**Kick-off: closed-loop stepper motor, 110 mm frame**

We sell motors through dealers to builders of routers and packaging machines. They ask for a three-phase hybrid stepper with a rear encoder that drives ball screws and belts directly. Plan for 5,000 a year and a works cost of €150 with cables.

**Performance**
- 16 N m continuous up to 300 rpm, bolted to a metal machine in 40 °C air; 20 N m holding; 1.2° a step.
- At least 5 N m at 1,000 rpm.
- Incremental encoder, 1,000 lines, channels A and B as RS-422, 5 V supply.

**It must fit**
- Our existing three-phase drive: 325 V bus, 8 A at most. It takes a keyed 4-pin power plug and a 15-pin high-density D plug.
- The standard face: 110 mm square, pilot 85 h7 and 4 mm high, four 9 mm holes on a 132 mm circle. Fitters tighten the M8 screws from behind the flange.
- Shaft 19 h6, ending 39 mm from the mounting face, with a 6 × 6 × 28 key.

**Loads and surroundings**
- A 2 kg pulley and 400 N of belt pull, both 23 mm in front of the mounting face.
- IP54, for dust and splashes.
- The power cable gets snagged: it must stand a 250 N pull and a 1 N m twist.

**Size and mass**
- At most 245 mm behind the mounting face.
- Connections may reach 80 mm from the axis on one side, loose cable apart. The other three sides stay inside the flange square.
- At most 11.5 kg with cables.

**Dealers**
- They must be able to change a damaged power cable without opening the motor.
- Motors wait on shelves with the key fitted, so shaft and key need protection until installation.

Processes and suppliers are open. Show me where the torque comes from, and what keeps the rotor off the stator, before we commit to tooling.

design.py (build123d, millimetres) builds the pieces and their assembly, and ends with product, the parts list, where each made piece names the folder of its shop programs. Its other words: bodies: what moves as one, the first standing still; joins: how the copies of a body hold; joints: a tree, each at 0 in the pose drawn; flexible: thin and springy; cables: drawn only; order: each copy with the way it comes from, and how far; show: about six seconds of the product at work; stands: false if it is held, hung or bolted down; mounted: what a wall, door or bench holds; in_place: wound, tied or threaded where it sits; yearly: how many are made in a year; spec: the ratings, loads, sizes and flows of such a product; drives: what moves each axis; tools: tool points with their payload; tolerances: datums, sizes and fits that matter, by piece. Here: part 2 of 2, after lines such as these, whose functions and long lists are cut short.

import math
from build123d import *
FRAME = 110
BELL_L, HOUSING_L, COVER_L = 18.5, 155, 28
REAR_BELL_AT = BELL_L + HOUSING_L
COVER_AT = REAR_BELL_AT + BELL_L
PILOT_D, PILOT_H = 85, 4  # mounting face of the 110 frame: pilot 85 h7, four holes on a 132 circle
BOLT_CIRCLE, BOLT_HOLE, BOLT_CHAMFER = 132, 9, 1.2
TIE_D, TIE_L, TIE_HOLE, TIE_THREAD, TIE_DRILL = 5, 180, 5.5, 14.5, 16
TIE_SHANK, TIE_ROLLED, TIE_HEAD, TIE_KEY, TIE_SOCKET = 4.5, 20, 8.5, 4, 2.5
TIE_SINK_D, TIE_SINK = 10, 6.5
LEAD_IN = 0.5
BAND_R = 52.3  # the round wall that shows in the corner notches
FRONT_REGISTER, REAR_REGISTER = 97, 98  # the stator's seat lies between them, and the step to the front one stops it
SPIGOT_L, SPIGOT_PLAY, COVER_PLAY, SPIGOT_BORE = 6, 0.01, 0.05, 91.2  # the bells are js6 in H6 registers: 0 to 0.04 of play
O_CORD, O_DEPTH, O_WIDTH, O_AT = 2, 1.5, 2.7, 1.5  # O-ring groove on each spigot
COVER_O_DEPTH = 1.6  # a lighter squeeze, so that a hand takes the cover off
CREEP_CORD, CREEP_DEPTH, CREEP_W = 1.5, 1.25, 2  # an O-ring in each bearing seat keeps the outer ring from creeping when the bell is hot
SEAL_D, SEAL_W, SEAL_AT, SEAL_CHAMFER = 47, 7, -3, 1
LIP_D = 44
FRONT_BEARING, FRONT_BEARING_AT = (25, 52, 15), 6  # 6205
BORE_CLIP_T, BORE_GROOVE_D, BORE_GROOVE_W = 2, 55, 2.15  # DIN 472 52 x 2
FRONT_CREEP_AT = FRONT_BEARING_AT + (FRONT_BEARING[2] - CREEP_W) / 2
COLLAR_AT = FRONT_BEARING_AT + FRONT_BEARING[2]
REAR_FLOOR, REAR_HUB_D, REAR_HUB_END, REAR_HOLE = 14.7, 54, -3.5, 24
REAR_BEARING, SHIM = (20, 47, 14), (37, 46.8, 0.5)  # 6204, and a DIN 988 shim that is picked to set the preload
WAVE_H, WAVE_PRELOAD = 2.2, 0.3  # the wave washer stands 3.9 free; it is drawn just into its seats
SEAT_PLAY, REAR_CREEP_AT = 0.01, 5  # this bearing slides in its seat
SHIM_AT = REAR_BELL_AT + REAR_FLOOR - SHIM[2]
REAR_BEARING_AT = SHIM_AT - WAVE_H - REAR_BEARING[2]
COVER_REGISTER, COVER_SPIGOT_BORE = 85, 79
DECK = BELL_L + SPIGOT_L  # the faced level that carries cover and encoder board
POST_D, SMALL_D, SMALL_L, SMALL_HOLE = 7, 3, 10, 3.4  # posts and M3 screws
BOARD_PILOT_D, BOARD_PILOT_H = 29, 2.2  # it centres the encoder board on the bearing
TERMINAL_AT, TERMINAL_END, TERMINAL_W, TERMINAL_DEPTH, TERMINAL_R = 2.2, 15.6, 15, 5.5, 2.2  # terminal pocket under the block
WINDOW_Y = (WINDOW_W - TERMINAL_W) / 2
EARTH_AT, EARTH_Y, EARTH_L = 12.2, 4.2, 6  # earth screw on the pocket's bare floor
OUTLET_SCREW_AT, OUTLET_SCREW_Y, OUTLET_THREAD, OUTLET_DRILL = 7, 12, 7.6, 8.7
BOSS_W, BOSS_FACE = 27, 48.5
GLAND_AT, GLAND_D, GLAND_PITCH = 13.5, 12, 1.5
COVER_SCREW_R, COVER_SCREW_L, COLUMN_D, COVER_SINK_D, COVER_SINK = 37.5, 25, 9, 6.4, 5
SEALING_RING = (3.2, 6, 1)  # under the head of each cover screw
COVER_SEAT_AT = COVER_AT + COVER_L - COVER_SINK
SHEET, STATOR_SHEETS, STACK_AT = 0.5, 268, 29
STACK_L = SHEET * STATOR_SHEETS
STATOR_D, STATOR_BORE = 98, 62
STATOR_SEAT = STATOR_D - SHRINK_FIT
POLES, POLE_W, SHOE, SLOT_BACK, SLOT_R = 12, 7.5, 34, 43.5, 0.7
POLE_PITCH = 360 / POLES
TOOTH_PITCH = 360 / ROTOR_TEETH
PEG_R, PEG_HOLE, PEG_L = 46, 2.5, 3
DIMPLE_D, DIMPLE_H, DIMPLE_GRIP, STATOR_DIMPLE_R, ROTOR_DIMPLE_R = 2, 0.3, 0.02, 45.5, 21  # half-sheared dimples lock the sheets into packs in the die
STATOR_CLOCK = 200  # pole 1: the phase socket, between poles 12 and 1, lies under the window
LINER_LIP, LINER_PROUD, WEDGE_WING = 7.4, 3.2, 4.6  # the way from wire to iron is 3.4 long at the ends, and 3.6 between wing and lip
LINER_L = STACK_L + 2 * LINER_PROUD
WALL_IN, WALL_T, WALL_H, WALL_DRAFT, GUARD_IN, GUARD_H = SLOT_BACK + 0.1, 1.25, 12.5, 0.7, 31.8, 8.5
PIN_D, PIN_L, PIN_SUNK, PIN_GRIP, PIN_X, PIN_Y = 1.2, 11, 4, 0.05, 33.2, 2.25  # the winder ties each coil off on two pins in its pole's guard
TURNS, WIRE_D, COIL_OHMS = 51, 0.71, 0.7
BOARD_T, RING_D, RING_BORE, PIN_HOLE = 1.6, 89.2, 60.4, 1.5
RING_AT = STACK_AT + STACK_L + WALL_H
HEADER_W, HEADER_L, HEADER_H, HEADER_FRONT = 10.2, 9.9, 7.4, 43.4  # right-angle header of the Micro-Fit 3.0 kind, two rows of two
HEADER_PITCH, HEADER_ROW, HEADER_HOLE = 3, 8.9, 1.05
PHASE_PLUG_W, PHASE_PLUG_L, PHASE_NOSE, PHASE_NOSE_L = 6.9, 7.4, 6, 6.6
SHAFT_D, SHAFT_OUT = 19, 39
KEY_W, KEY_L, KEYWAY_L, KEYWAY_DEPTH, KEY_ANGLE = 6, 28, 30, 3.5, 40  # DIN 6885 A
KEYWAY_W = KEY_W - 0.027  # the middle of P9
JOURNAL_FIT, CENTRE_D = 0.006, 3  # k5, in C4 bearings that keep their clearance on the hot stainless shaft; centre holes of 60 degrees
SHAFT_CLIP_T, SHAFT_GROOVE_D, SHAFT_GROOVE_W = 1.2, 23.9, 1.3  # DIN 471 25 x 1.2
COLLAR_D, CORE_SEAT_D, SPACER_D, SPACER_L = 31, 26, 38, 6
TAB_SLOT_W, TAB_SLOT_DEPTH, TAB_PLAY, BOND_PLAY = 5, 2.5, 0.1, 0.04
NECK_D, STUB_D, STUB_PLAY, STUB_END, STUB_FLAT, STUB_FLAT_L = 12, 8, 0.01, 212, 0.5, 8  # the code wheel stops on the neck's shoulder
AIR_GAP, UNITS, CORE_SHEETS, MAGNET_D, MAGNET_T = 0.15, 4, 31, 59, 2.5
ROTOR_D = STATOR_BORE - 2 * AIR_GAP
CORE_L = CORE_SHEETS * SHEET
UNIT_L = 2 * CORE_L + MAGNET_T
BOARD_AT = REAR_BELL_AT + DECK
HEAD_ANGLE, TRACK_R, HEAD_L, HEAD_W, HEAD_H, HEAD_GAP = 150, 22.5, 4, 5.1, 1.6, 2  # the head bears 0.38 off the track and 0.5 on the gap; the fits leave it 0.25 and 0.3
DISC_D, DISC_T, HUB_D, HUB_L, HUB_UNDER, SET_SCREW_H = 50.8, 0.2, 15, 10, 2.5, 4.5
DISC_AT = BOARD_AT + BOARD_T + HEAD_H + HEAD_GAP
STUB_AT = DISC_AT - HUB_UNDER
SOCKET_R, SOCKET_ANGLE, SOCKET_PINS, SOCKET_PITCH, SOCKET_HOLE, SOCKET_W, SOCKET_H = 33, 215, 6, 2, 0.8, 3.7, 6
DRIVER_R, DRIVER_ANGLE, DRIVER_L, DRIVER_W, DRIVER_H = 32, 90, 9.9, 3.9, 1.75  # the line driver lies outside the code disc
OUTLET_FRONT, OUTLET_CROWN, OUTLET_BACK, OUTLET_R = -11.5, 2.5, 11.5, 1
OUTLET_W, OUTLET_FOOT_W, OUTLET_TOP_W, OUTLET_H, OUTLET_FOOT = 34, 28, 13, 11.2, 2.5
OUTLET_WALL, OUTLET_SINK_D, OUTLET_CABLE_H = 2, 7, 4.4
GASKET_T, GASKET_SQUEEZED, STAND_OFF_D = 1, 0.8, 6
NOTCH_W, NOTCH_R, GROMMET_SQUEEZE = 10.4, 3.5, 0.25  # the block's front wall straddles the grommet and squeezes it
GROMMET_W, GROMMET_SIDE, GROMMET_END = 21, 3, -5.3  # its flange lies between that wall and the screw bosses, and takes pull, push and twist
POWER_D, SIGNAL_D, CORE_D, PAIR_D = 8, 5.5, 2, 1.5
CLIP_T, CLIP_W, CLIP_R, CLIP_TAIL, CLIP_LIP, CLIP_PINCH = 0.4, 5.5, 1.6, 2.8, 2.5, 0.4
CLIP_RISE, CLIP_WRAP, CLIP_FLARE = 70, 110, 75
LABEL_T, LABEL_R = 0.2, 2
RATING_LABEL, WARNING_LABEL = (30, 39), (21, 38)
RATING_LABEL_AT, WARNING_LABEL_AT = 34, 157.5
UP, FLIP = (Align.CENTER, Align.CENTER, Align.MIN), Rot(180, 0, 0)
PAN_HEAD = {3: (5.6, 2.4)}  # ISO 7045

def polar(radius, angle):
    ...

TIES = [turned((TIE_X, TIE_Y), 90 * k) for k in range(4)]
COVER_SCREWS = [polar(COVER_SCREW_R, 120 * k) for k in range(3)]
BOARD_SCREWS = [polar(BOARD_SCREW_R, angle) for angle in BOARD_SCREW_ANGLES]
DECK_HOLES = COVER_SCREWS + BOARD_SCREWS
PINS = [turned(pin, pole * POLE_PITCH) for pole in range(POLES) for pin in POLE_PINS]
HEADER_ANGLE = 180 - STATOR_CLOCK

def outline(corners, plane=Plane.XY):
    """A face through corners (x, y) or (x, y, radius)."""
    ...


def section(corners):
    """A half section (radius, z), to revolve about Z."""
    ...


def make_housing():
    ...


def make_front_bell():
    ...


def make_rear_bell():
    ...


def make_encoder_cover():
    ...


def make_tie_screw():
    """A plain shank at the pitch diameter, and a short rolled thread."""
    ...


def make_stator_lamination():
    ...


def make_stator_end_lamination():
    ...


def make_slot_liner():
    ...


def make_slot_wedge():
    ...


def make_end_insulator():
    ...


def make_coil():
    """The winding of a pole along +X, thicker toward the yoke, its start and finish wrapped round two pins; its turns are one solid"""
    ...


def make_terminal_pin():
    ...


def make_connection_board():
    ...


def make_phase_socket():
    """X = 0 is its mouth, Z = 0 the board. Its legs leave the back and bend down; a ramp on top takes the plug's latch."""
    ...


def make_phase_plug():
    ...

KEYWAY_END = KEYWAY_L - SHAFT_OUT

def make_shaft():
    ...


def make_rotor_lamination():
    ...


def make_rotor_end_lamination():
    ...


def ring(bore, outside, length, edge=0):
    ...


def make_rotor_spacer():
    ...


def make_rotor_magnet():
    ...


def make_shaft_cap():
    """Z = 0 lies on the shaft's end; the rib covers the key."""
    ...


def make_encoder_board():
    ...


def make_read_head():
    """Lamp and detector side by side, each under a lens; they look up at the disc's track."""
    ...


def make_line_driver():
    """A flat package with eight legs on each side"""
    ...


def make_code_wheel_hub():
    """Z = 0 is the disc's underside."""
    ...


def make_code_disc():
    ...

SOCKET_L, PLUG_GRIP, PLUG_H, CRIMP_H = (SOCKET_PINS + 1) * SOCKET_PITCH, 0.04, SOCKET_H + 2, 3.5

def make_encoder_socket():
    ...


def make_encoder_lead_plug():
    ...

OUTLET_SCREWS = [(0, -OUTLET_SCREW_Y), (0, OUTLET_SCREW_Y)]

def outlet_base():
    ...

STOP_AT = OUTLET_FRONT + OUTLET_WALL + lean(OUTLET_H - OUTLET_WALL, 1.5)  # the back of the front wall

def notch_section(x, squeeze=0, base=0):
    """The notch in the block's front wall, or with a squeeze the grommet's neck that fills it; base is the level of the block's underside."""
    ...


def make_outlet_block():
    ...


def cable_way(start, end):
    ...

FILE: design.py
def make_outlet_gasket():
    """A flat seal round the terminal pocket and the cable's grommet in one."""
    front, top = OUTLET_FRONT + 0.3, GASKET_SQUEEZED + OUTLET_H - OUTLET_WALL - 0.2
    flange = [(GROMMET_W / 2, 0), (GROMMET_W / 2, GROMMET_SIDE, 0.5), (NOTCH_W / 2 - 0.4, top, 0.5)]
    with BuildPart() as gasket:
        extrude(outlet_base(), amount=GASKET_T, dir=(0, 0, 1))
        extrude(notch_section(front, GROMMET_SQUEEZE, GASKET_SQUEEZED), amount=STOP_AT - front, dir=(1, 0, 0))
        extrude(outline(flange + [(-y, *rest) for y, *rest in flange[::-1]], Plane.YZ.offset(STOP_AT)), amount=GROMMET_END - STOP_AT, dir=(1, 0, 0))
        add(cable_way(OUTLET_FRONT, GROMMET_END), mode=Mode.SUBTRACT)
        with BuildSketch():
            with Locations(((TERMINAL_AT + TERMINAL_END) / 2 - OUTLET_SCREW_AT, 0)):
                RectangleRounded(TERMINAL_END - TERMINAL_AT, TERMINAL_W, TERMINAL_R)
            with Locations(*OUTLET_SCREWS):
                Circle(STAND_OFF_D / 2 + 0.1)
        extrude(amount=GASKET_T, mode=Mode.SUBTRACT)
    return gasket.part


CLIP_FOOT = 4.2  # from the screw to the first bend
CLIP_BENDS = [(CLIP_RISE, CLIP_R), (-CLIP_WRAP, (POWER_D - CLIP_PINCH) / 2), (CLIP_FLARE, CLIP_R)]  # angle and inside radius
CLIP_FLAT, CLIP_TAIL_R, CLIP_HOLE = 0.5, 2.5, 3.2  # the flat lies between two bends


def make_cable_clip():
    """A foot under the outlet screw, a saddle over the cable and a flared lip; it runs along +X."""
    with BuildPart() as clip:
        with BuildLine(Plane.XZ) as middle:
            edge = Line((-CLIP_TAIL, CLIP_T / 2), (CLIP_FOOT, CLIP_T / 2))
            heading = 0
            for (angle, radius), flat in zip(CLIP_BENDS, (CLIP_FLAT, CLIP_FLAT, CLIP_LIP)):
                edge = JernArc(edge @ 1, polar(1, heading), radius + CLIP_T / 2, angle)
                heading += angle
                edge = PolarLine(edge @ 1, flat, heading)
        with BuildSketch(Plane.YZ.offset(-CLIP_TAIL)):
            Rectangle(CLIP_W, CLIP_T, align=(Align.CENTER, Align.MIN))
        sweep(path=middle.line)
        fillet(clip.edges().filter_by(Axis.Z).group_by(Axis.X)[0], CLIP_TAIL_R)
        Hole(CLIP_HOLE / 2)
    return clip.part


def label(size):
    with BuildPart() as film:
        with BuildSketch():
            RectangleRounded(*size, LABEL_R)
        extrude(amount=LABEL_T)
    return film.part


def make_rating_label():
    return label(RATING_LABEL)


def make_warning_label():
    return label(WARNING_LABEL)


# ---- Standard parts
INNER_RING = 8.6  # a bearing's inner ring is this much larger than its bore


def raceway(bearing):
    """The circle of the balls' centres, and their radius."""
    bore, outside, _ = bearing
    return (bore + outside) / 4, 0.147 * (outside - bore)


def make_inner_ring(bearing):
    bore, _, width = bearing
    pitch, ball = raceway(bearing)
    with BuildPart() as inner:
        add(ring(bore, bore + INNER_RING, width, LEAD_IN))
        with Locations((0, 0, width / 2)):
            Torus(pitch, ball + 0.05, mode=Mode.SUBTRACT)
    return inner.part


def make_outer_ring(bearing):
    """With its two seals, and its row of balls as one ring"""
    bore, outside, width = bearing
    pitch, ball = raceway(bearing)
    lip, land = (bore + INNER_RING + 0.6) / 2, (outside - INNER_RING) / 2
    side = [(outside / 2, LEAD_IN), (outside / 2 - LEAD_IN, 0), (land + 1, 0), (land + 1, 0.3), (lip, 0.3), (lip, 1.3), (land, 1.3)]
    with BuildPart() as outer:
        revolve(section(side + [(r, width - z) for r, z in side[::-1]]), Axis.Z)
        with Locations((0, 0, width / 2)):
            Torus(pitch, ball)
    return outer.part


def make_o_ring(bore, cord=O_CORD):
    with BuildPart() as o_ring:
        Torus((bore + cord) / 2, cord / 2)
    return o_ring.part


def make_shaft_seal():
    r, h, w = FRONT_BEARING[0] / 2, (SEAL_D - FRONT_BEARING[0]) / 2, SEAL_W
    case = [(0.95, 0), (1, 0.1), (1, 0.9), (0.95, 1), (0.82, 1), (0.8, 0.95), (0.8, 0.28)]
    lips = [(0.3, 0.28), (0.25, 0.42), (0.3, 0.56), (0.42, 0.62), (0.42, 0.74), (0.3, 0.8), (0.3, 0.95), (0.23, 0.95), (0, 0.72), (0.18, 0.28), (0, 0.1), (0, 0.04), (0.2, 0), (0.36, 0), (0.4, 0.06), (0.5, 0.06), (0.54, 0)]
    with BuildPart() as seal:
        revolve(section([(r + a * h, b * w) for a, b in case] + [(r + a * w, b * w) for a, b in lips]), Axis.Z)
    return seal.part


def make_wave_washer():
    outside, bore, thick = 46.6, 39.2, 0.6
    wave, turns = (WAVE_H + WAVE_PRELOAD - thick) / 2, [math.radians(10 * k) for k in range(36)]
    rims = [Edge.make_spline([(d / 2 * math.cos(a), d / 2 * math.sin(a), wave + wave * math.cos(3 * a)) for a in turns], periodic=True) for d in (bore, outside)]
    with BuildPart() as washer:
        extrude(Face.make_surface_from_curves(*rims), amount=thick, dir=(0, 0, 1))
    return washer.part


def make_bearing_shim():
    return ring(*SHIM)


def make_bore_circlip():
    outer, lug, back, hole, gap = BORE_GROOVE_D / 2, 6.7, 4.7, 2.5, 7.6
    with BuildPart() as clip:
        with BuildSketch():
            Circle(outer + back)
            with Locations((0, -0.2 * back)):
                Circle(outer - 0.8 * back, mode=Mode.SUBTRACT)
            with Locations((0, -outer)):
                RectangleRounded(gap + 4 * hole, 2 * lug, 1.5)
            Circle(outer, mode=Mode.INTERSECT)
            Rectangle(gap, 2 * outer, align=(Align.CENTER, Align.MAX), mode=Mode.SUBTRACT)
            with Locations(*[(side * (gap / 2 + hole), lug - hole - outer) for side in (-1, 1)]):
                Circle(hole / 2, mode=Mode.SUBTRACT)
        extrude(amount=BORE_CLIP_T)
    return clip.part


def make_shaft_circlip():
    inner, lug, back, hole, wide, gap = SHAFT_GROOVE_D / 2, 4.4, 3, 2, 4, 4.2
    across = (gap + wide) / 2
    with BuildPart() as clip:
        with BuildSketch():
            with Locations((0, 0.2 * back)):
                Circle(inner + 0.8 * back)
            with Locations((-across, -0.6 * inner), (across, -0.6 * inner)):
                Rectangle(wide, inner + lug, align=(Align.CENTER, Align.MAX))
            Circle(inner + lug, mode=Mode.INTERSECT)
            Circle(inner, mode=Mode.SUBTRACT)
            Rectangle(gap, inner + 2 * lug, align=(Align.CENTER, Align.MAX), mode=Mode.SUBTRACT)
            with Locations(*[(side * across, -math.sqrt((inner + lug - hole) ** 2 - across**2)) for side in (-1, 1)]):
                Circle(hole / 2, mode=Mode.SUBTRACT)
        extrude(amount=SHAFT_CLIP_T)
    return clip.part


def make_key():
    with BuildPart() as key:
        with BuildSketch():
            SlotOverall(KEY_L, KEY_W)
        extrude(amount=KEY_W)
        chamfer(key.faces().filter_by(Axis.Z).edges(), 0.3)
    return key.part


def shank(d, length):
    return [(0, -length), (0.38 * d, -length), (d / 2, 0.12 * d - length), (d / 2, 0)]


def make_pan_screw(d, length):
    head, high = PAN_HEAD[d]
    with BuildPart() as screw:
        revolve(section([*shank(d, length), (head / 2, 0), (head / 2, high, 0.55 * high), (0, high)]), Axis.Z)
        with BuildSketch(Plane.XY.offset(high)):
            Rectangle(d, d / 4)
            Rectangle(d / 4, d)
        extrude(amount=-0.6 * high, mode=Mode.SUBTRACT)
    return screw.part


def make_sealing_ring():
    return ring(*SEALING_RING)


LOCK_WASHER = (3.1, 6.2, 0.8)  # DIN 127 B, pressed flat


def make_lock_washer():
    with BuildPart() as washer:
        add(ring(*LOCK_WASHER))
        with Locations(Location((LOCK_WASHER[1] / 2, 0, LOCK_WASHER[2] / 2), (30, 0, 0))):
            Box(LOCK_WASHER[0], 0.3, LOCK_WASHER[0], mode=Mode.SUBTRACT)
    return washer.part


SET_SCREW_L = 4


def make_set_screw():
    with BuildPart() as screw:
        revolve(section([*shank(SMALL_D, SET_SCREW_L), (0, 0)]), Axis.Z)
        with BuildSketch():
            RegularPolygon(0.75, 6, major_radius=False)
        extrude(amount=-1.6, mode=Mode.SUBTRACT)
    return screw.part


LUG_T, LUG_EYE, LUG_REACH, LUG_BARREL, LUG_TOP = 0.75, 5.5, 5.2, 3.3, 6.5


def make_earth_lug():
    """Its barrel is bent up beside the screw."""
    with BuildPart() as lug:
        with BuildSketch():
            Circle(LUG_EYE / 2)
            Rectangle(LUG_REACH + LUG_BARREL / 2, 2, align=(Align.MAX, Align.CENTER))
            Circle(SMALL_D / 2 + 0.1, mode=Mode.SUBTRACT)
        extrude(amount=LUG_T)
        with Locations((-LUG_REACH - LUG_BARREL / 2, 0)):
            Box(LUG_T, 2, LUG_TOP / 2, align=(Align.MIN, Align.CENTER, Align.MIN))
        with BuildSketch(Plane.XY.offset(LUG_TOP)):
            with Locations((-LUG_REACH, 0)):
                Circle(LUG_BARREL / 2)
                Circle(CORE_D / 2, mode=Mode.SUBTRACT)
        extrude(amount=-4.5)
    return lug.part


GLAND_AF, GLAND_H, GLAND_HEX, GLAND_RING, GLAND_THREAD, GLAND_NECK, GLAND_SEAL = 17, 22, 5, 1, 7, 13, 9.8
GLAND_FLUTES, FLUTE_PITCH, FLUTE_W, GLAND_CLAWS, CLAW_GAP = 6, 1.2, 0.5, 8, 0.6


def gland_hexagon(z):
    with BuildSketch(Plane.XY.offset(z)) as hexagon:
        RegularPolygon(GLAND_AF / 2, 6, major_radius=False, rotation=30)
        Circle(0.56 * GLAND_AF, mode=Mode.INTERSECT)
    return hexagon.sketch


def make_gland_body():
    r, bore, top = GLAND_D / 2, SIGNAL_D / 2 + 0.9, 0.66 * GLAND_H
    with BuildPart() as body:
        extrude(gland_hexagon(0), amount=GLAND_HEX)
        revolve(section([(0, -GLAND_THREAD), (r - 0.7, -GLAND_THREAD), (r, 0.7 - GLAND_THREAD), (r, GLAND_RING), (GLAND_NECK / 2, GLAND_RING), (GLAND_NECK / 2, top), (0, top)]), Axis.Z)
        revolve(section([(0, -GLAND_THREAD), (bore, -GLAND_THREAD), (bore, GLAND_HEX), (GLAND_SEAL / 2, GLAND_HEX), (GLAND_SEAL / 2, top), (0, top)]), Axis.Z, mode=Mode.SUBTRACT)
    return body.part


def make_gland_seal():
    """With the ring of claws that shows in the dome's mouth"""
    with BuildPart() as seal:
        revolve(section([(SIGNAL_D / 2, GLAND_HEX), (GLAND_SEAL / 2, GLAND_HEX), (GLAND_SEAL / 2, 0.7 * GLAND_H), (SIGNAL_D / 2 + 1, 0.93 * GLAND_H), (SIGNAL_D / 2, 0.93 * GLAND_H)]), Axis.Z)
        with BuildSketch(Plane.XY.offset(0.8 * GLAND_H)):
            with PolarLocations(SIGNAL_D / 2, GLAND_CLAWS):
                Rectangle(SIGNAL_D, CLAW_GAP)
        extrude(amount=GLAND_HEX, mode=Mode.SUBTRACT)
    return seal.part


def make_gland_nut():
    low, mouth, dome = GLAND_HEX + 1, SIGNAL_D / 2 + 1.1, 0.48 * GLAND_AF
    with BuildPart() as nut:
        extrude(gland_hexagon(low), amount=0.75 * GLAND_H - low)
        with BuildSketch(Plane.XY.offset(low + 1)):  # fine flutes on each flat
            with PolarLocations(GLAND_AF / 2, 6):
                with GridLocations(0, FLUTE_PITCH, 1, GLAND_FLUTES):
                    Rectangle(FLUTE_W, FLUTE_W)
        extrude(amount=0.75 * GLAND_H - low - 2, mode=Mode.SUBTRACT)
        revolve(section([(0, low), (dome, low), (dome, GLAND_H, 4), (0, GLAND_H)]), Axis.Z)
        inside = [(0, low), (GLAND_NECK / 2, low), (GLAND_NECK / 2, 0.67 * GLAND_H), (GLAND_SEAL / 2, 0.7 * GLAND_H), (mouth, 0.93 * GLAND_H), (mouth, GLAND_H), (0, GLAND_H)]
        revolve(section(inside), Axis.Z, mode=Mode.SUBTRACT)
    return nut.part


POWER_PLUG_H, SIGNAL_PLUG_H = 12, 15


def make_power_plug():
    """Four contacts in two rows, with a catch; the cable comes in at X = 0."""
    with BuildPart() as plug:
        Box(24, POWER_PLUG_H, POWER_PLUG_H, align=(Align.MIN, Align.CENTER, Align.CENTER))
        fillet(plug.edges().filter_by(Axis.X), 1)
        extrude(outline([(17, POWER_PLUG_H / 2), (21, POWER_PLUG_H / 2), (17, POWER_PLUG_H / 2 + 1.5)], Plane.XZ), amount=1.7, both=True)
        with BuildSketch(Plane.YZ.offset(24)):
            with GridLocations(4.8, 4.8, 2, 2):
                Rectangle(4, 4)
                Circle(0.7, mode=Mode.SUBTRACT)
        extrude(amount=-9, mode=Mode.SUBTRACT)
    return plug.part


def make_signal_plug():
    """DE-15 high-density plug in a moulded hood, with two jack screws 25 apart."""
    hood = [(8, 7, 2), (22, 16.5, 4), (38, 16.5, 1)]
    with BuildPart() as plug:
        extrude(outline(hood + [(x, -y, r) for x, y, r in hood[::-1]]), amount=SIGNAL_PLUG_H / 2, both=True)
        with Locations(Plane.YZ):
            Cone(4.5, 5.5, 8, align=UP)
        extrude(outline([(-8.9, 4.1, 2.5), (-7.5, -4.1, 2.5), (7.5, -4.1, 2.5), (8.9, 4.1, 2.5)], Plane.YZ.offset(38)), amount=6, dir=(1, 0, 0))
        extrude(outline([(-8.4, 3.7, 2.1), (-7.1, -3.7, 2.1), (7.1, -3.7, 2.1), (8.4, 3.7, 2.1)], Plane.YZ.offset(38)), amount=6, dir=(1, 0, 0), mode=Mode.SUBTRACT)
        with BuildSketch(Plane.YZ.offset(38)):
            with GridLocations(2.3, 2, 5, 3):
                Circle(0.4)
            with GridLocations(25, 0, 2, 1):
                Circle(1.4)
        extrude(amount=5)
        with BuildSketch(Plane.YZ.offset(6)):
            with GridLocations(25, 0, 2, 1):
                Circle(2.8)
        extrude(amount=16)
    return plug.part


# ---- Places
MOTOR = Location(Plane((0, 0, FRAME / 2), x_dir=(0, 1, 0), z_dir=(1, 0, 0)))
STATOR = MOTOR * Rot(0, 0, STATOR_CLOCK)
ROTOR = MOTOR * Rot(0, 0, KEY_ANGLE)
O_MIDDLE = O_AT + O_WIDTH / 2


def at(station, frame=MOTOR, spot=(0, 0)):
    return frame * Pos(*spot, station)


def beside(station, out=FRAME / 2):
    """A frame on the label side: X along the motor, Y up, Z outward."""
    return MOTOR * Location(Plane((-out, 0, station), x_dir=(0, 0, 1), z_dir=(-1, 0, 0)))


OUTLET = beside(REAR_BELL_AT + OUTLET_SCREW_AT, FRAME / 2 + GASKET_SQUEEZED)
GLAND = beside(COVER_AT + GLAND_AT, BOSS_FACE)
HEAD = at(BOARD_AT + BOARD_T) * Rot(0, 0, HEAD_ANGLE) * Pos(TRACK_R, 0, 0)
DRIVER = at(BOARD_AT + BOARD_T) * Rot(0, 0, DRIVER_ANGLE) * Pos(DRIVER_R, 0, 0)
HEADER = at(RING_AT + BOARD_T, STATOR) * Rot(0, 0, HEADER_ANGLE) * Pos(HEADER_FRONT, -WINDOW_Y, 0)
SOCKET = at(BOARD_AT + BOARD_T) * Rot(0, 0, SOCKET_ANGLE) * Pos(SOCKET_R, 0, 0)
LUG = beside(REAR_BELL_AT + EARTH_AT, FRAME / 2 - TERMINAL_DEPTH) * Pos(0, EARTH_Y, 0)
POWER_PLUG = Pos(158, -225, POWER_PLUG_H / 2) * Rot(0, 0, -100)
SIGNAL_PLUG = Pos(228, -186, SIGNAL_PLUG_H / 2) * Rot(0, 0, -85)

# Cores run north, south, south, north ...: like poles of neighbouring units face each other. Each is one pack; south packs lie turned over.
CORES = [(STACK_AT + unit * UNIT_L + half * (CORE_L + MAGNET_T), (unit + half) % 2) for unit in range(UNITS) for half in (0, 1)]
PACKS = [at(start + south * CORE_L, ROTOR) * Rot(180 * south, 0, 0) for start, south in CORES]
SLOTS = [at(STACK_AT - LINER_PROUD, STATOR) * Rot(0, 0, (k + 0.5) * POLE_PITCH) for k in range(POLES)]

if __name__ == "__main__":
    stator_sheet, rotor_sheet, rotor_end_sheet = make_stator_lamination(), make_rotor_lamination(), make_rotor_end_lamination()
    liner, wedge, insulator, coil, pin = make_slot_liner(), make_slot_wedge(), make_end_insulator(), make_coil(), make_terminal_pin()
    magnet, spacer, tie_screw, sealing_ring = make_rotor_magnet(), make_rotor_spacer(), make_tie_screw(), make_sealing_ring()
    screw, long_screw = make_pan_screw(SMALL_D, SMALL_L), make_pan_screw(SMALL_D, COVER_SCREW_L)
    assembly = Compound(children=[
        at(BELL_L) * make_housing(),  # Housing-1
        MOTOR * make_front_bell(),  # Front bell-1
        at(REAR_BELL_AT) * make_rear_bell(),  # Rear bell-1
        at(COVER_AT) * make_encoder_cover(),  # Encoder cover-1
        *[at(TIE_SINK, spot=spot) * FLIP * tie_screw for spot in TIES],  # Tie screw
        *[at(COVER_SEAT_AT, spot=spot) * sealing_ring for spot in COVER_SCREWS],  # Sealing ring
        *[at(COVER_SEAT_AT + SEALING_RING[2], spot=spot) * long_screw for spot in COVER_SCREWS],  # Cover screw
        at(BELL_L + O_MIDDLE) * make_o_ring(FRONT_REGISTER - 2 * O_DEPTH),  # Front bell O-ring-1
        at(REAR_BELL_AT - O_MIDDLE) * make_o_ring(REAR_REGISTER - 2 * O_DEPTH),  # Rear bell O-ring-1
        at(COVER_AT + O_MIDDLE) * make_o_ring(round(COVER_REGISTER - 2 * COVER_O_DEPTH)),  # Cover O-ring-1
        at(FRONT_CREEP_AT + CREEP_W / 2) * make_o_ring(FRONT_BEARING[1] - 0.5, CREEP_CORD),  # Front bearing O-ring-1
        at(REAR_BELL_AT + REAR_CREEP_AT + CREEP_W / 2) * make_o_ring(REAR_BEARING[1] - 0.5, CREEP_CORD),  # Bearing O-ring-1
        at(SEAL_AT) * make_shaft_seal(),  # Shaft seal-1
        *[at(STACK_AT + k * SHEET, STATOR) * stator_sheet for k in range(STATOR_SHEETS - 1)],  # Stator lamination
        at(STACK_AT + STACK_L - SHEET, STATOR) * make_stator_end_lamination(),  # Stator end lamination-1
        *[slot * liner for slot in SLOTS],  # Slot liner
        *[slot * wedge for slot in SLOTS],  # Slot wedge
        at(STACK_AT, STATOR) * FLIP * insulator,  # End insulator-1
        at(STACK_AT + STACK_L, STATOR) * insulator,  # End insulator-2
        *[at(STACK_AT + STACK_L / 2, STATOR) * Rot(0, 0, k * POLE_PITCH) * coil for k in range(POLES)],  # Stator coil
        *[at(STACK_AT + STACK_L + GUARD_H - PIN_SUNK, STATOR, spot) * pin for spot in PINS],  # Terminal pin
        at(RING_AT, STATOR) * make_connection_board(),  # Connection board-1
        HEADER * make_phase_socket(),  # Phase socket-1
        HEADER * make_phase_plug(),  # Phase plug-1
        ROTOR * make_shaft(),  # Shaft-1
        *[at(k * SHEET, pack) * rotor_sheet for pack in PACKS for k in range(CORE_SHEETS - 1)],  # Rotor lamination
        *[at(CORE_L - SHEET, pack) * rotor_end_sheet for pack in PACKS],  # Rotor end lamination
        *[at(STACK_AT + unit * UNIT_L + CORE_L, ROTOR) * magnet for unit in range(UNITS)],  # Rotor magnet
        *[at(station, ROTOR) * spacer for station in (STACK_AT - SPACER_L, STACK_AT + STACK_L)],  # Rotor spacer
        at(FRONT_BEARING_AT) * make_inner_ring(FRONT_BEARING),  # Front bearing inner ring-1
        at(FRONT_BEARING_AT) * make_outer_ring(FRONT_BEARING),  # Front bearing outer ring-1
        at(REAR_BEARING_AT) * make_inner_ring(REAR_BEARING),  # Rear bearing inner ring-1
        at(REAR_BEARING_AT) * make_outer_ring(REAR_BEARING),  # Rear bearing outer ring-1
        at(COLLAR_AT + BORE_GROOVE_W - BORE_CLIP_T) * make_bore_circlip(),  # Bore circlip-1
        at(FRONT_BEARING_AT - SHAFT_GROOVE_W, ROTOR) * make_shaft_circlip(),  # Shaft circlip-1
        at(REAR_BEARING_AT + REAR_BEARING[2] - WAVE_PRELOAD / 2) * make_wave_washer(),  # Wave washer-1
        at(SHIM_AT) * make_bearing_shim(),  # Bearing shim-1
        at(KEYWAY_END - KEY_L / 2, ROTOR, (SHAFT_D / 2 - KEYWAY_DEPTH, 0)) * Rot(0, 90, 0) * make_key(),  # Key-1
        at(-SHAFT_OUT, ROTOR) * make_shaft_cap(),  # Shaft cap-1
        at(BOARD_AT) * make_encoder_board(),  # Encoder board-1
        *[at(BOARD_AT + BOARD_T, spot=spot) * screw for spot in BOARD_SCREWS],  # Board screw
        HEAD * make_read_head(),  # Encoder read head-1
        DRIVER * make_line_driver(),  # Line driver-1
        at(DISC_AT, ROTOR) * make_code_wheel_hub(),  # Code wheel hub-1
        at(DISC_AT, ROTOR) * make_code_disc(),  # Code disc-1
        at(DISC_AT + SET_SCREW_H, ROTOR, (STUB_D / 2 - STUB_FLAT + SET_SCREW_L, 0)) * Rot(0, 90, 0) * make_set_screw(),  # Set screw-1
        SOCKET * make_encoder_socket(),  # Encoder socket-1
        SOCKET * make_encoder_lead_plug(),  # Encoder lead plug-1
        GLAND * make_gland_body(),  # Cable gland body-1
        GLAND * make_gland_seal(),  # Cable gland seal-1
        GLAND * make_gland_nut(),  # Cable gland dome nut-1
        beside(REAR_BELL_AT + OUTLET_SCREW_AT) * make_outlet_gasket(),  # Outlet gasket-1
        OUTLET * make_outlet_block(),  # Outlet block-1
        OUTLET * Pos(0, OUTLET_SCREW_Y, OUTLET_FOOT) * Rot(0, 0, 90) * make_cable_clip(),  # Cable clip-1
        OUTLET * Pos(0, -OUTLET_SCREW_Y, OUTLET_FOOT) * screw,  # Outlet screw-1
        OUTLET * Pos(0, OUTLET_SCREW_Y, OUTLET_FOOT + CLIP_T) * screw,  # Outlet screw-2
        LUG * make_earth_lug(),  # Earth lug-1
        LUG * Pos(0, 0, LUG_T) * make_lock_washer(),  # Lock washer-1
        LUG * Pos(0, 0, LUG_T + LOCK_WASHER[2]) * make_pan_screw(SMALL_D, EARTH_L),  # Earth screw-1
        beside(RATING_LABEL_AT) * make_rating_label(),  # Rating label-1
        beside(WARNING_LABEL_AT) * make_warning_label(),  # Warning label-1
        POWER_PLUG * make_power_plug(),  # Power plug-1
        SIGNAL_PLUG * make_signal_plug(),  # Encoder plug-1
    ])


def copies(name, count):
    return [f"{name}-{k + 1}" for k in range(count)]


def point(frame, *xyz):
    return [round(v, 2) for v in (frame * Pos(*xyz)).position]


def way(frame, *xyz):
    return [round(b - a, 2) for a, b in zip(point(frame, 0, 0, 0), point(frame, *xyz))]


def cable(d, finish, places):
    """A cable on the frame; each place is a point and the way that the cable runs there."""
    return {"d": d, "finish": finish, "through": [["frame", list(p), list(w)] for p, w in places]}


def evenly(points, start, end):
    ways = [[round(v, 2) for v in (Vector(c) - Vector(b)).normalized() + (Vector(b) - Vector(a)).normalized()] for a, b, c in zip(points, points[1:], points[2:])]
    return list(zip(points, [start, *ways, end]))


def core(finish, across, up, end):
    """A core of the power cable: out of the jacket, and in one bow down into its contact."""
    return cable(CORE_D, finish, [(point(OUTLET, GROMMET_END, across * IN_JACKET, OUTLET_CABLE_H + up * IN_JACKET), REAR), (end, way(OUTLET, 0, 0, -1))])


def contact(across, up):
    return point(HEADER, PHASE_PLUG_L, across * HEADER_PITCH / 2, (HEADER_H + up * HEADER_PITCH) / 2)


def pair(finish, lane):
    """A twisted pair of the encoder cable: out of the gland, along the outside of the fence and down into the plug."""
    across = 2 * SOCKET_PITCH * lane
    return cable(PAIR_D, finish, [(point(GLAND, 0, PAIR_D * lane, -GLAND_THREAD), way(GLAND, 0, 0, -1)),
                                  (point(SOCKET, -lane * PAIR_D, across - PAIR_BOW, PLUG_H + PAIR_BOW), way(SOCKET, 0, 1, 0)), *[(point(SOCKET, 0, across, z), FRONT) for z in (PLUG_H, CRIMP_H)]])


def steps(names, side, travel):
    return [{"put": [name], "from": side, "travel": travel} for name in names]


def pack(name, sheets):
    """The press locks each sheet on to the one before."""
    return {"group": name, "steps": [{"put": sheets[:1]}, *steps(sheets[1:], REAR, 2)]}


def screw_piece(d, length):
    return {"bought": f"ISO7045 M{d}x{length} with nylon locking patch", "finish": "blackened steel"}


def thread(male, d, pitch, start, end):
    return {"male": male, "d": d, "pitch": pitch, "from": list(start), "to": list(end)}


FRONT, REAR, LABEL_SIDE = [-1, 0, 0], [1, 0, 0], [0, -1, 0]
CLIP_SADDLE = [point(OUTLET, side * CLIP_W / 2, OUTLET_SCREW_Y + 9.8, POWER_D / 2 - GASKET_SQUEEZED) for side in (-1, 1)]
IN_JACKET, PAIR_BOW = 1.1, 5  # where the cores lie in the jacket, and how high the pairs bow over their plug
LINERS, WEDGES, COILS, MAGNETS = copies("Slot liner", POLES), copies("Slot wedge", POLES), copies("Stator coil", POLES), copies("Rotor magnet", UNITS)
TERMINAL_PINS = copies("Terminal pin", len(PINS))
STATOR_SET = [*copies("Stator lamination", STATOR_SHEETS - 1), "Stator end lamination-1"]
DIMPLED = copies("Rotor lamination", len(PACKS) * (CORE_SHEETS - 1))
PACK_SETS = [[*DIMPLED[k * (CORE_SHEETS - 1):][:CORE_SHEETS - 1], f"Rotor end lamination-{k + 1}"][::-1 if south else 1] for k, (_, south) in enumerate(CORES)]  # from front to rear
ROTOR_SET = [sheet for sheets in PACK_SETS for sheet in sheets]
GLAND_PARTS = ["Cable gland body-1", "Cable gland seal-1", "Cable gland dome nut-1"]
GLAND_NAME, WHEEL_NAME = "cable gland M12 x 1.5 long dome, 17 AF, cable 3.5 to 7 mm, nylon, IP68", "encoder code wheel, reflective, etched stainless steel, 1000 lines, 50.8 mm, bore 8 H7"
PHASE_NAME, LEAD_NAME = "3.0 mm pitch, 4 pins, keyed and latched, 600 V 10 A, 125 C", "2 mm pitch, 6 pins, keyed, 2 A, 105 C"

product = {
    "name": "Closed-loop stepper motor, 110 mm frame, 16 N m rated, 20 N m holding",
    "yearly": 5000,
    "pieces": {
        "Housing": {"folder": "housing", "material": "aluminium 6063-T6", "finish": "black paint"},
        "Front bell": {"folder": "front_bell", "material": "aluminium A356", "finish": "aluminium", "inside": "black paint"},  # its sides are black too; only the mounting face and the pilot are bright
        "Rear bell": {"folder": "rear_bell", "material": "aluminium A356", "finish": "black paint", "threads": [
            *[thread(False, TIE_D, 0.8, (*spot, 0), (*spot, TIE_THREAD)) for spot in TIES],
            *[thread(False, SMALL_D, 0.5, (*spot, DECK), (*spot, REAR_FLOOR)) for spot in DECK_HOLES],
            *[thread(False, SMALL_D, 0.5, (-FRAME / 2, y, OUTLET_SCREW_AT), (OUTLET_THREAD - FRAME / 2, y, OUTLET_SCREW_AT)) for _, y in OUTLET_SCREWS],
            thread(False, SMALL_D, 0.5, (TERMINAL_DEPTH - FRAME / 2, EARTH_Y, EARTH_AT), (1 - SPIGOT_BORE / 2, EARTH_Y, EARTH_AT))]},
        "Encoder cover": {"folder": "encoder_cover", "material": "aluminium A380", "finish": "black paint", "threads": [thread(False, GLAND_D, GLAND_PITCH, (-BOSS_FACE, 0, GLAND_AT), (GLAND_THREAD - BOSS_FACE, 0, GLAND_AT))]},
        "Tie screw": {"folder": "tie_screw", "material": "bolt steel 23MnB4", "finish": "blackened steel", "threads": [thread(True, TIE_D, 0.8, (0, 0, TIE_ROLLED - TIE_L), (0, 0, -TIE_L))]},
        "Stator lamination": {"folder": "stator_lamination", "material": "electrical steel M400-50A", "finish": "steel"},
        "Stator end lamination": {"folder": "stator_end_lamination", "material": "electrical steel M400-50A", "finish": "steel"},
        "Slot liner": {"folder": "slot_liner", "material": "PET", "finish": "ivory plastic"},  # DMD paper of class F, 155 C: polyester film between two fleeces
        "Slot wedge": {"folder": "slot_wedge", "material": "PET", "finish": "ivory plastic"},  # the same paper
        "End insulator": {"folder": "end_insulator", "material": "PA6-GF30 V0", "finish": "white plastic"},
        "Connection board": {"folder": "connection_board", "material": "FR4", "finish": "green plastic"},
        "Shaft": {"folder": "shaft", "material": "stainless steel 303", "finish": "stainless steel"},
        "Rotor lamination": {"folder": "rotor_lamination", "material": "electrical steel M400-50A", "finish": "steel"},

        "Rotor end lamination": {"folder": "rotor_end_lamination", "material": "electrical steel M400-50A", "finish": "steel"},
        "Rotor spacer": {"folder": "rotor_spacer", "material": "aluminium 6061-T6", "finish": "aluminium"},
        "Shaft cap": {"folder": "shaft_cap", "material": "LDPE", "finish": "#f0c030 plastic", "flexible": True},
        "Encoder board": {"folder": "encoder_board", "material": "FR4", "finish": "green plastic"},
        "Outlet block": {"folder": "outlet_block", "material": "PA6-GF30 V0", "finish": "black plastic"},
        "Outlet gasket": {"folder": "outlet_gasket", "material": "rubber EPDM", "finish": "black rubber"},
        "Cable clip": {"folder": "cable_clip", "material": "spring steel", "finish": "nickel"},
        "Rating label": {"folder": "rating_label", "material": "PET", "finish": "white plastic"},
        "Warning label": {"folder": "warning_label", "material": "PET", "finish": "#f07828 plastic"},  # printed: Vertical axis: load drops when current fails. Fit a spring-applied brake.
        "Stator coil": {"bought": f"enamelled copper winding wire {WIRE_D} mm, class F, {TURNS} turns a pole, {COIL_OHMS} ohm", "material": "copper", "finish": "copper", "grams": 56},  # only the wire is bought; the maker winds it
        "Terminal pin": {"bought": f"terminal pin for coil formers {PIN_D} x {PIN_L}, knurled foot, tinned brass", "material": "brass", "finish": "tin", "grams": 0.1},
        "Phase socket": {"bought": f"right-angle power header, {PHASE_NAME}", "material": "PA6-GF30 V0", "finish": "black plastic", "grams": 1},
        "Phase plug": {"bought": f"power plug with crimp contacts, {PHASE_NAME}", "material": "PA6-GF30 V0", "finish": "black plastic", "grams": 0.9},
        "Rotor magnet": {"bought": f"ring magnet {MAGNET_D} x 26.2 x {MAGNET_T}, magnetised along, neodymium N42SH", "material": "neodymium", "finish": "nickel", "grams": 41},  # bought blank, and magnetised in the ground rotor
        # Both bearings are ordered with C4 clearance (23 to 41 and 20 to 36 microns), of which fit and heat take 25 at worst, and with seals and grease for 120 C.
        "Front bearing inner ring": {"bought": "BEARING 6205"},
        "Front bearing outer ring": {"bought": "BEARING 6205"},
        "Rear bearing inner ring": {"bought": "BEARING 6204"},
        "Rear bearing outer ring": {"bought": "BEARING 6204"},
        "Bore circlip": {"bought": "bore circlip DIN 472 52 x 2, groove 55 x 2.15", "material": "spring steel", "finish": "blackened spring steel", "grams": 8.8, "flexible": True},
        "Shaft circlip": {"bought": "shaft circlip DIN 471 25 x 1.2, groove 23.9 x 1.3", "material": "spring steel", "finish": "blackened spring steel", "grams": 1.8, "flexible": True},
        "Wave washer": {"bought": "wave spring washer for bearing 6204, 46.6 x 39.2 x 0.6, 90 N", "material": "spring steel", "finish": "bright steel", "grams": 2.3, "flexible": True},
        "Bearing shim": {"bought": "shim ring 37 x 47 x 0.5, steel, DIN 988", "material": "steel", "finish": "bright steel", "grams": 2.5},
        "Key": {"bought": "parallel key DIN6885 A 6 x 6 x 28, steel C45", "material": "steel C45", "finish": "bright steel", "grams": 7.5},
        "Shaft seal": {"bought": "rotary shaft seal 25 x 47 x 7, type AS, nbr", "material": "rubber", "finish": "black rubber", "grams": 17},
        "Front bell O-ring": {"bought": "ORING 94x2"},
        "Rear bell O-ring": {"bought": "ORING 95x2"},
        "Cover O-ring": {"bought": "ORING 82x2"},
        "Front bearing O-ring": {"bought": "ORING 51.5x1.5"},
        "Bearing O-ring": {"bought": "ORING 46.5x1.5"},
        "Cover screw": screw_piece(SMALL_D, COVER_SCREW_L),
        "Sealing ring": {"bought": "flat sealing ring 3.2 x 6 x 1, soft aluminium, for M3", "material": "aluminium", "finish": "aluminium", "grams": 0.05},
        "Board screw": screw_piece(SMALL_D, SMALL_L),
        "Outlet screw": screw_piece(SMALL_D, SMALL_L),
        "Earth screw": {"bought": f"ISO7045 M{SMALL_D}x{EARTH_L}"},
        "Lock washer": {"bought": "spring lock washer M3, DIN 127 B, 3.1 x 6.2 x 0.8", "material": "zinc steel", "finish": "zinc steel", "grams": 0.11},
        "Set screw": {"bought": f"ISO4026 M{SMALL_D}x{SET_SCREW_L} with thread lock"},
        "Earth lug": {"bought": "bare crimp ring terminal M3, angled 90 degrees, 0.5-1.5 mm2", "material": "copper, tinned", "finish": "tin", "grams": 0.5},
        "Encoder read head": {"bought": "reflective optical incremental encoder read head, surface mount, channels A and B, 180 lines an inch, 5 V 20 mA, 100 kHz, 115 C", "material": "epoxy", "finish": "black plastic", "grams": 0.05},
        "Line driver": {"bought": "quad RS-422 line driver, CMOS, 5 V, SOIC-16, 125 C", "material": "epoxy", "finish": "black plastic", "grams": 0.15},
        "Code wheel hub": {"bought": WHEEL_NAME, "material": "aluminium", "finish": "aluminium", "grams": 4, "threads": [thread(False, SMALL_D, 0.5, (HUB_D / 2, 0, SET_SCREW_H), (STUB_D / 2, 0, SET_SCREW_H))]},
        "Code disc": {"bought": WHEEL_NAME, "material": "stainless steel", "finish": "stainless steel", "grams": 2.9},
        "Encoder socket": {"bought": f"Micro-Latch header 53253-0670, {LEAD_NAME}", "material": "PA6", "finish": "white plastic", "grams": 0.4},
        "Encoder lead plug": {"bought": f"Micro-Latch plug 51065-0600 with crimp contacts, {LEAD_NAME}", "material": "PA6", "finish": "white plastic", "grams": 0.4},
        "Cable gland body": {"bought": GLAND_NAME, "material": "PA6", "finish": "black plastic", "grams": 2.3, "threads": [thread(True, GLAND_D, GLAND_PITCH, (0, 0, 0), (0, 0, -GLAND_THREAD))]},
        "Cable gland seal": {"bought": GLAND_NAME, "material": "rubber", "finish": "black rubber", "grams": 0.8},
        "Cable gland dome nut": {"bought": GLAND_NAME, "material": "PA6", "finish": "black plastic", "grams": 2.3},
        "Power plug": {"bought": "power plug, 4 pins, keyed, 600 V 9 A", "material": "PA6", "finish": "white plastic", "grams": 6},
        "Encoder plug": {"bought": "D-sub plug DE-15 high density, moulded hood", "material": "PVC", "finish": "black plastic", "grams": 22},
    },
    "bodies": {
        "frame": ["Housing-1"],
        "rotor": ["Shaft-1", *ROTOR_SET, *MAGNETS, *copies("Rotor spacer", 2), "Front bearing inner ring-1", "Rear bearing inner ring-1", "Shaft circlip-1", "Key-1", "Shaft cap-1", "Code wheel hub-1", "Code disc-1", "Set screw-1"],
    },
    "joins": [
        *[[a, b, "glue"] for a, b in zip(STATOR_SET, STATOR_SET[1:])],  # locked by their dimples, and then bonded by the impregnating varnish
        *[[sheet, "Housing-1", "press"] for sheet in STATOR_SET[::(STATOR_SHEETS - 1) // 3]],
        ["End insulator-1", STATOR_SET[0], "glue"], ["End insulator-2", STATOR_SET[-1], "glue"],
        *[[paper, coil, "glue"] for papers in (LINERS, WEDGES) for paper, coil in zip(papers, COILS)],  # the impregnating varnish bonds each to both its coils and to the iron
        *[[coil, insulator, "glue"] for coil in COILS for insulator in copies("End insulator", 2)],
        *[[pin, other, how] for k, pin in enumerate(TERMINAL_PINS) for other, how in (("End insulator-2", "press"), (COILS[k // 2], "solder"), ("Connection board-1", "solder"))],
        ["Phase socket-1", "Connection board-1", "solder"], ["Phase plug-1", "Phase socket-1", "snap"],
        *[[name, "Shaft-1", "glue"] for name in (*ROTOR_SET, *copies("Rotor spacer", 2))],  # cured in a fixture that lines the packs' teeth up
        *[[magnet, sheet, "glue"] for k, magnet in enumerate(MAGNETS) for sheet in (PACK_SETS[2 * k][-1], PACK_SETS[2 * k + 1][0])],
        *[[name, "Shaft-1", "press"] for name in ("Front bearing inner ring-1", "Rear bearing inner ring-1", "Key-1", "Shaft cap-1")],
        ["Shaft circlip-1", "Shaft-1", "snap"], ["Bore circlip-1", "Front bell-1", "snap"],
        ["Shaft seal-1", "Front bell-1", "press"],  # its case and lips are drawn as they sit
        ["Encoder read head-1", "Encoder board-1", "solder"], ["Line driver-1", "Encoder board-1", "solder"], ["Encoder socket-1", "Encoder board-1", "solder"],
        ["Encoder lead plug-1", "Encoder socket-1", "press"],  # a friction lock that a hand pulls apart
        ["Rating label-1", "Housing-1", "glue"], ["Warning label-1", "Housing-1", "glue"],
    ],
    # The air gap of 0.15, at 90 C and with every size at its worst limit: spigot 0.022, seat 0.031, bearing 0.015, seat to spigot 0.01, bore to registers 0.01, rotor to journals 0.008,
    # rotor's growth 0.007, and the shaft's bow under 400 N and the magnets' pull 0.023 take 0.126; at random they take 0.07. The limits of bore and rotor only widen it.
    "tolerances": {
        "Shaft": {"general": "ISO 2768-mK", "datums": [[0, COLLAR_D / 2 - 1, COLLAR_AT], [0, (FRONT_BEARING[0] + JOURNAL_FIT) / 2, COLLAR_AT - 1]], "features": [
            {"at": [0, SHAFT_D / 2, KEYWAY_END], "size": "h6", "position": 0.02, "ra": 0.8},
            *[{"at": [SHAFT_D / 2 - KEYWAY_DEPTH / 2, side * KEYWAY_W / 2, KEYWAY_END - KEY_L / 2], "place": 0.008} for side in (-1, 1)],  # 6 P9
            {"at": [0, (SHAFT_GROOVE_D + FRONT_BEARING[0]) / 4, FRONT_BEARING_AT - SHAFT_GROOVE_W], "place": 0.05},  # the circlip always goes in
            {"at": [0, (FRONT_BEARING[0] + JOURNAL_FIT) / 2, FRONT_CREEP_AT], "size": "js5", "ra": 0.4},
            {"at": [0, (REAR_BEARING[0] + JOURNAL_FIT) / 2, REAR_BEARING_AT + REAR_BEARING[2] / 2], "size": "js5", "position": 0.01, "ra": 0.4},
            {"at": [0, CORE_SEAT_D / 2, STACK_AT + STACK_L / 2], "size": "h6", "position": 0.02},
            {"at": [0, (NECK_D + STUB_D) / 4, STUB_AT], "place": 0.1}, {"at": [0, (STUB_D - STUB_PLAY) / 2, DISC_AT], "size": "h6", "position": 0.02}]},
        **{name: {"general": "ISO 2768-fH", "datums": [[-PEG_R, 0, 0], [0, STATOR_D / 2, SHEET / 2]], "features": [  # the bore is held to the housing's registers, as both are finished after shrinking
            {"at": [0, STATOR_D / 2, SHEET / 2], "size": [0, 0.02]}, {"at": [0, STATOR_BORE / 2, SHEET / 2], "size": "H6", "position": 0.02}]} for name in ("Stator lamination", "Stator end lamination")},
        **{name: {"general": "ISO 2768-fH", "datums": [[-ROTOR_DIMPLE_R, 0, 0], [-(CORE_SEAT_D + BOND_PLAY) / 2, 0, SHEET / 2]], "features": [  # the teeth are held to the journals, as they are ground on the shaft
            {"at": [*polar(ROTOR_D / 2, TOOTH_PITCH / 4), SHEET / 2], "size": "h6", "position": 0.016}]} for name in ("Rotor lamination", "Rotor end lamination")},
        "Housing": {"general": "ISO 2768-mK", "datums": [[0, BAND_R - 1, HOUSING_L], [0, REAR_REGISTER / 2, HOUSING_L - SPIGOT_L]], "features": [
            {"at": [0, REAR_REGISTER / 2, HOUSING_L - SPIGOT_L], "size": "H6", "ra": 1.6}, {"at": [0, FRONT_REGISTER / 2, SPIGOT_L], "size": "H6", "position": 0.02, "ra": 1.6},
            {"at": [0, STATOR_SEAT / 2, HOUSING_L / 2], "size": [-0.022, 0], "ra": 1.6}, {"at": [0, BAND_R - 1, 0], "place": 0.05}]},
        "Front bell": {"general": "ISO 2768-mK", "datums": [[0, FRAME / 2 - 2, BELL_L], [0, (FRONT_REGISTER - SPIGOT_PLAY) / 2, BELL_L + O_AT / 2]], "features": [
            {"at": [0, (FRONT_REGISTER - SPIGOT_PLAY) / 2, BELL_L + O_AT / 2], "size": "js6"},
            {"at": [0, FRONT_BEARING[1] / 2, FRONT_BEARING_AT + 3], "size": "JS6", "position": 0.02, "ra": 1.6},
            {"at": [0, PILOT_D / 2, -PILOT_H / 2], "size": "h7", "position": 0.05}, {"at": [0, SEAL_D / 2, SEAL_AT + SEAL_W / 2], "size": "H8", "position": 0.05, "ra": 1.6},
            {"at": [0, (LIP_D + FRONT_BEARING[1]) / 4, FRONT_BEARING_AT], "place": 0.05}, {"at": [0, (BORE_GROOVE_D + FRONT_BEARING[1]) / 4, COLLAR_AT + BORE_GROOVE_W], "place": 0.05}]},
        "Rear bell": {"general": "ISO 2768-mK", "datums": [[0, FRAME / 2 - 2, 0], [0, (REAR_REGISTER - SPIGOT_PLAY) / 2, -O_AT / 2]], "features": [
            {"at": [0, (REAR_REGISTER - SPIGOT_PLAY) / 2, -O_AT / 2], "size": "js6"}, {"at": [0, (REAR_BEARING[1] + SEAT_PLAY) / 2, 0], "size": "JS6", "position": 0.02, "ra": 1.6},
            {"at": [0, (COVER_REGISTER - COVER_PLAY) / 2, BELL_L + O_AT / 2], "size": "h8"}, {"at": [0, COVER_REGISTER / 2 - COVER_O_DEPTH, BELL_L + O_AT + O_WIDTH / 2], "size": "h9"},
            {"at": [0, BOARD_PILOT_D / 2, DECK + BOARD_T / 2], "size": "h8", "position": 0.05}, {"at": [BOARD_SCREWS[0][0] + SMALL_D, BOARD_SCREWS[0][1], DECK], "place": 0.05}]},
        "Encoder cover": {"general": "ISO 2768-mK", "features": [{"at": [0, COVER_REGISTER / 2, SPIGOT_L / 2], "size": "H8", "ra": 1.6}]},
        "Rotor spacer": {"general": "ISO 2768-mK", "features": [{"at": [0, (CORE_SEAT_D + BOND_PLAY) / 2, SPACER_L / 2], "size": "H8"}]},
    },
    "joints": [{"name": "shaft", "type": "hinge", "on": "frame", "moves": "rotor", "at": point(MOTOR, 0, 0, 0), "axis": REAR}],
    "drives": [{"joint": "shaft", "by": ["Stator coil-1", "Rotor magnet-1"], "rated": 16, "peak": 20, "speed": 6000, "brake": False}],  # both up to 300 rpm; about 12 at 500 and 6 at 1000
    "tools": [{"on": "Shaft-1", "at": point(MOTOR, 0, 0, KEYWAY_END - KEY_L / 2), "payload_kg": 2}],  # a pulley or a coupling
    # Rails, both from the separate 8 A drive, which has the fuse and trips on overcurrent and following error; a stop button cuts its mains:
    #   phases U, V, W: 325 V bus, chopped to 4.8 A rms, and to 6.8 A at most; rubber power cable 4 x 1 mm2 -> phase plug -> connection board -> three strings of four coils in delta
    #   earth: the fourth core -> lug and screw of its own on the rear bell -> bare joint faces -> housing -> stator
    #   +5 V, 0.1 A: encoder cable 3 x 2 x 0.14 mm2 -> encoder board -> read head and line driver; A and B go back as RS-422 pairs
    # At 16 N m and 300 rpm it loses about 125 W; on a machine's flange in air of 40 C the case and the encoder reach about 85 C, and the winding 105 C.
    "cables": [
        cable(POWER_D, "black rubber", [  # out of the block, round a tight loop, under the clip and down to the floor
            (point(OUTLET, GROMMET_END, 0, OUTLET_CABLE_H), FRONT),
            *evenly([point(OUTLET, OUTLET_FRONT, 0, OUTLET_CABLE_H), (155, -65, 54), (139, -73, 54), (125, -80, 64), (123, -79, 80), (134, -74, 90), (166, -61, 78), CLIP_SADDLE[0]], FRONT, REAR),
            *evenly([CLIP_SADDLE[1], (197, -67, 72), (205, -83, 70), (206, -112, 68), (207, -142, 57), (199, -157, 48), (185, -170, 38), (173, -182, 26), (165, -196, 14), point(POWER_PLUG, 0, 0, 0)],
                    REAR, way(POWER_PLUG, 1, 0, 0))]),
        core("red plastic", -1, -1, contact(-1, -1)),
        core("blue plastic", -1, 1, contact(1, 1)),
        core("black plastic", 1, 1, contact(-1, 1)),
        core("yellow plastic", 1, -1, point(LUG, -LUG_REACH, 0, LUG_TOP)),
        cable(SIGNAL_D, "black rubber", evenly([
            point(GLAND, 0, 0, -GLAND_THREAD), point(GLAND, 0, 0, GLAND_H - 8), point(GLAND, 0, 0, GLAND_H), (201, -87, 51), (200, -105, 44), (208, -122, 34), (218, -140, 22), (225, -158, 11),
            point(SIGNAL_PLUG, 0, 0, 0)], LABEL_SIDE, way(SIGNAL_PLUG, 1, 0, 0))),
        pair("red plastic", -1), pair("green plastic", 0), pair("white plastic", 1),
    ],
    "order": [
        pack("stator pack", STATOR_SET), *[pack(f"rotor pack {k + 1}", sheets) for k, sheets in enumerate(PACK_SETS)],
        {"group": "terminal insulator", "steps": [{"put": ["End insulator-2"]}, {"put": TERMINAL_PINS, "from": REAR, "travel": 10}]},
        {"group": "stator", "steps": [
            {"put": ["@stator pack"]},
            {"put": LINERS, "from": REAR, "travel": LINER_L + 5},
            *steps(["End insulator-1"], FRONT, 10), *steps(["@terminal insulator"], REAR, 10),
            {"put": COILS, "in_place": "wound"},  # by a needle; the wraps on the pins are dip-soldered
            {"put": WEDGES, "from": REAR, "travel": LINER_L + 15}]},  # then it is varnished and baked
        {"group": "ring board", "steps": [{"put": ["Connection board-1"]}, *steps(["Phase socket-1"], REAR, 10)]},
        {"group": "flange", "steps": [
            {"put": ["Front bell-1"]}, *steps(["Front bearing O-ring-1"], REAR, 20),
            {"put": ["Front bearing inner ring-1", "Front bearing outer ring-1"], "from": REAR, "travel": 30},
            *steps(["Bore circlip-1", "Front bell O-ring-1"], REAR, 15)]},
        {"group": "rotor", "steps": [
            {"put": ["Shaft-1"]},
            *steps(["Rotor spacer-1"], REAR, 195),
            *[step for k, magnet in enumerate(MAGNETS) for step in steps([f"@rotor pack {2 * k + 1}", magnet, f"@rotor pack {2 * k + 2}"], REAR, 185 - k * UNIT_L)],
            *steps(["Rotor spacer-2"], REAR, 55),  # then it is ground between centres, balanced and magnetised
            {"put": ["Rear bearing inner ring-1", "Rear bearing outer ring-1"], "from": REAR, "travel": 45},
            *steps(["@flange"], FRONT, 75), *steps(["Shaft circlip-1", "Shaft seal-1"], FRONT, 50)]},
        {"group": "rear end", "steps": [
            {"put": ["Rear bell-1"]}, *steps(["Bearing shim-1", "Wave washer-1", "Bearing O-ring-1", "Rear bell O-ring-1"], FRONT, 30), *steps(["Cover O-ring-1"], REAR, 15)]},  # all O-rings are greased
        {"group": "encoder", "steps": [{"put": ["Encoder board-1"]}, *steps(["Encoder socket-1", "Encoder read head-1", "Line driver-1"], REAR, 15)]},
        {"group": "cover", "steps": [{"put": ["Encoder cover-1"]}, {"put": GLAND_PARTS, "from": LABEL_SIDE, "travel": 15}]},
        {"put": ["@stator"]},
        *steps(["Housing-1"], FRONT, 165),  # hot, over the compound on the cold pack, down to its shoulder and clocked by its tie holes; bore and registers are then finished in one holding, and washed
        *steps(["@ring board"], REAR, 15),
        *steps(["@rotor"], FRONT, 200), *steps(["@rear end"], REAR, 50),  # the magnetised rotor stays between the centres of the insertion press until both spigots have entered
        {"put": copies("Tie screw", 4), "from": FRONT, "travel": TIE_L + 15},  # crosswise to 3 N m, with thread lock; the hot housing stretches them further
        *steps(["Outlet gasket-1", "Phase plug-1", "Earth lug-1"], LABEL_SIDE, 25),  # these three come on the power cable, which is changed without opening the motor
        *steps(["Lock washer-1", "Earth screw-1", "Outlet block-1", "Cable clip-1"], LABEL_SIDE, 20),
        {"put": copies("Outlet screw", 2), "from": LABEL_SIDE, "travel": 25},
        *steps(["@encoder"], REAR, 25),
        {"put": copies("Board screw", len(BOARD_SCREWS)), "from": REAR, "travel": 20},
        {"put": ["Code wheel hub-1", "Code disc-1"], "from": REAR, "travel": 20},
        *steps(["Set screw-1"], way(ROTOR, 1, 0, 0), 8),
        *steps(["Encoder lead plug-1"], REAR, 10), *steps(["@cover"], REAR, 30),  # the cable's slack is drawn back through the gland, and its nut tightened
        {"put": copies("Sealing ring", 3), "from": REAR, "travel": 10}, {"put": copies("Cover screw", 3), "from": REAR, "travel": 35},
        *steps(["Key-1"], way(ROTOR, 1, 0, 0), 8), *steps(["Shaft cap-1"], FRONT, 40),
        {"put": ["Rating label-1", "Warning label-1"], "from": LABEL_SIDE, "travel": 15},
        {"put": ["Power plug-1", "Encoder plug-1"], "from": [0, 0, 1], "travel": 20},  # they are crimped and moulded on to the cables' ends
    ],
    "show": [{"move": {"shaft": 90}, "seconds": 0.7}, {"move": {"shaft": 180}, "seconds": 0.7}, {"move": {"shaft": 270}, "seconds": 0.7},
             {"move": {"shaft": 990}, "seconds": 2, "steady": True}, {"move": {"shaft": 0}, "seconds": 2}],
    "stands": False, "mounted": ["Front bell-1"],  # at work it is bolted to a machine by its flange, which takes the torque's reaction
    "spec": {
        "grams": 10000,
        "volts": 325, "ip": 54,
        "mates": [["Front bell-1", f"PCD {BOLT_CIRCLE}"]],
        "loads": [{"joint": "shaft", "newton_metres": 20}, {"on": "Shaft-1", "newtons": 400, "way": [0, 0, -1], "at": point(MOTOR, 0, 0, KEYWAY_END - KEY_L / 2)}],
    },
}
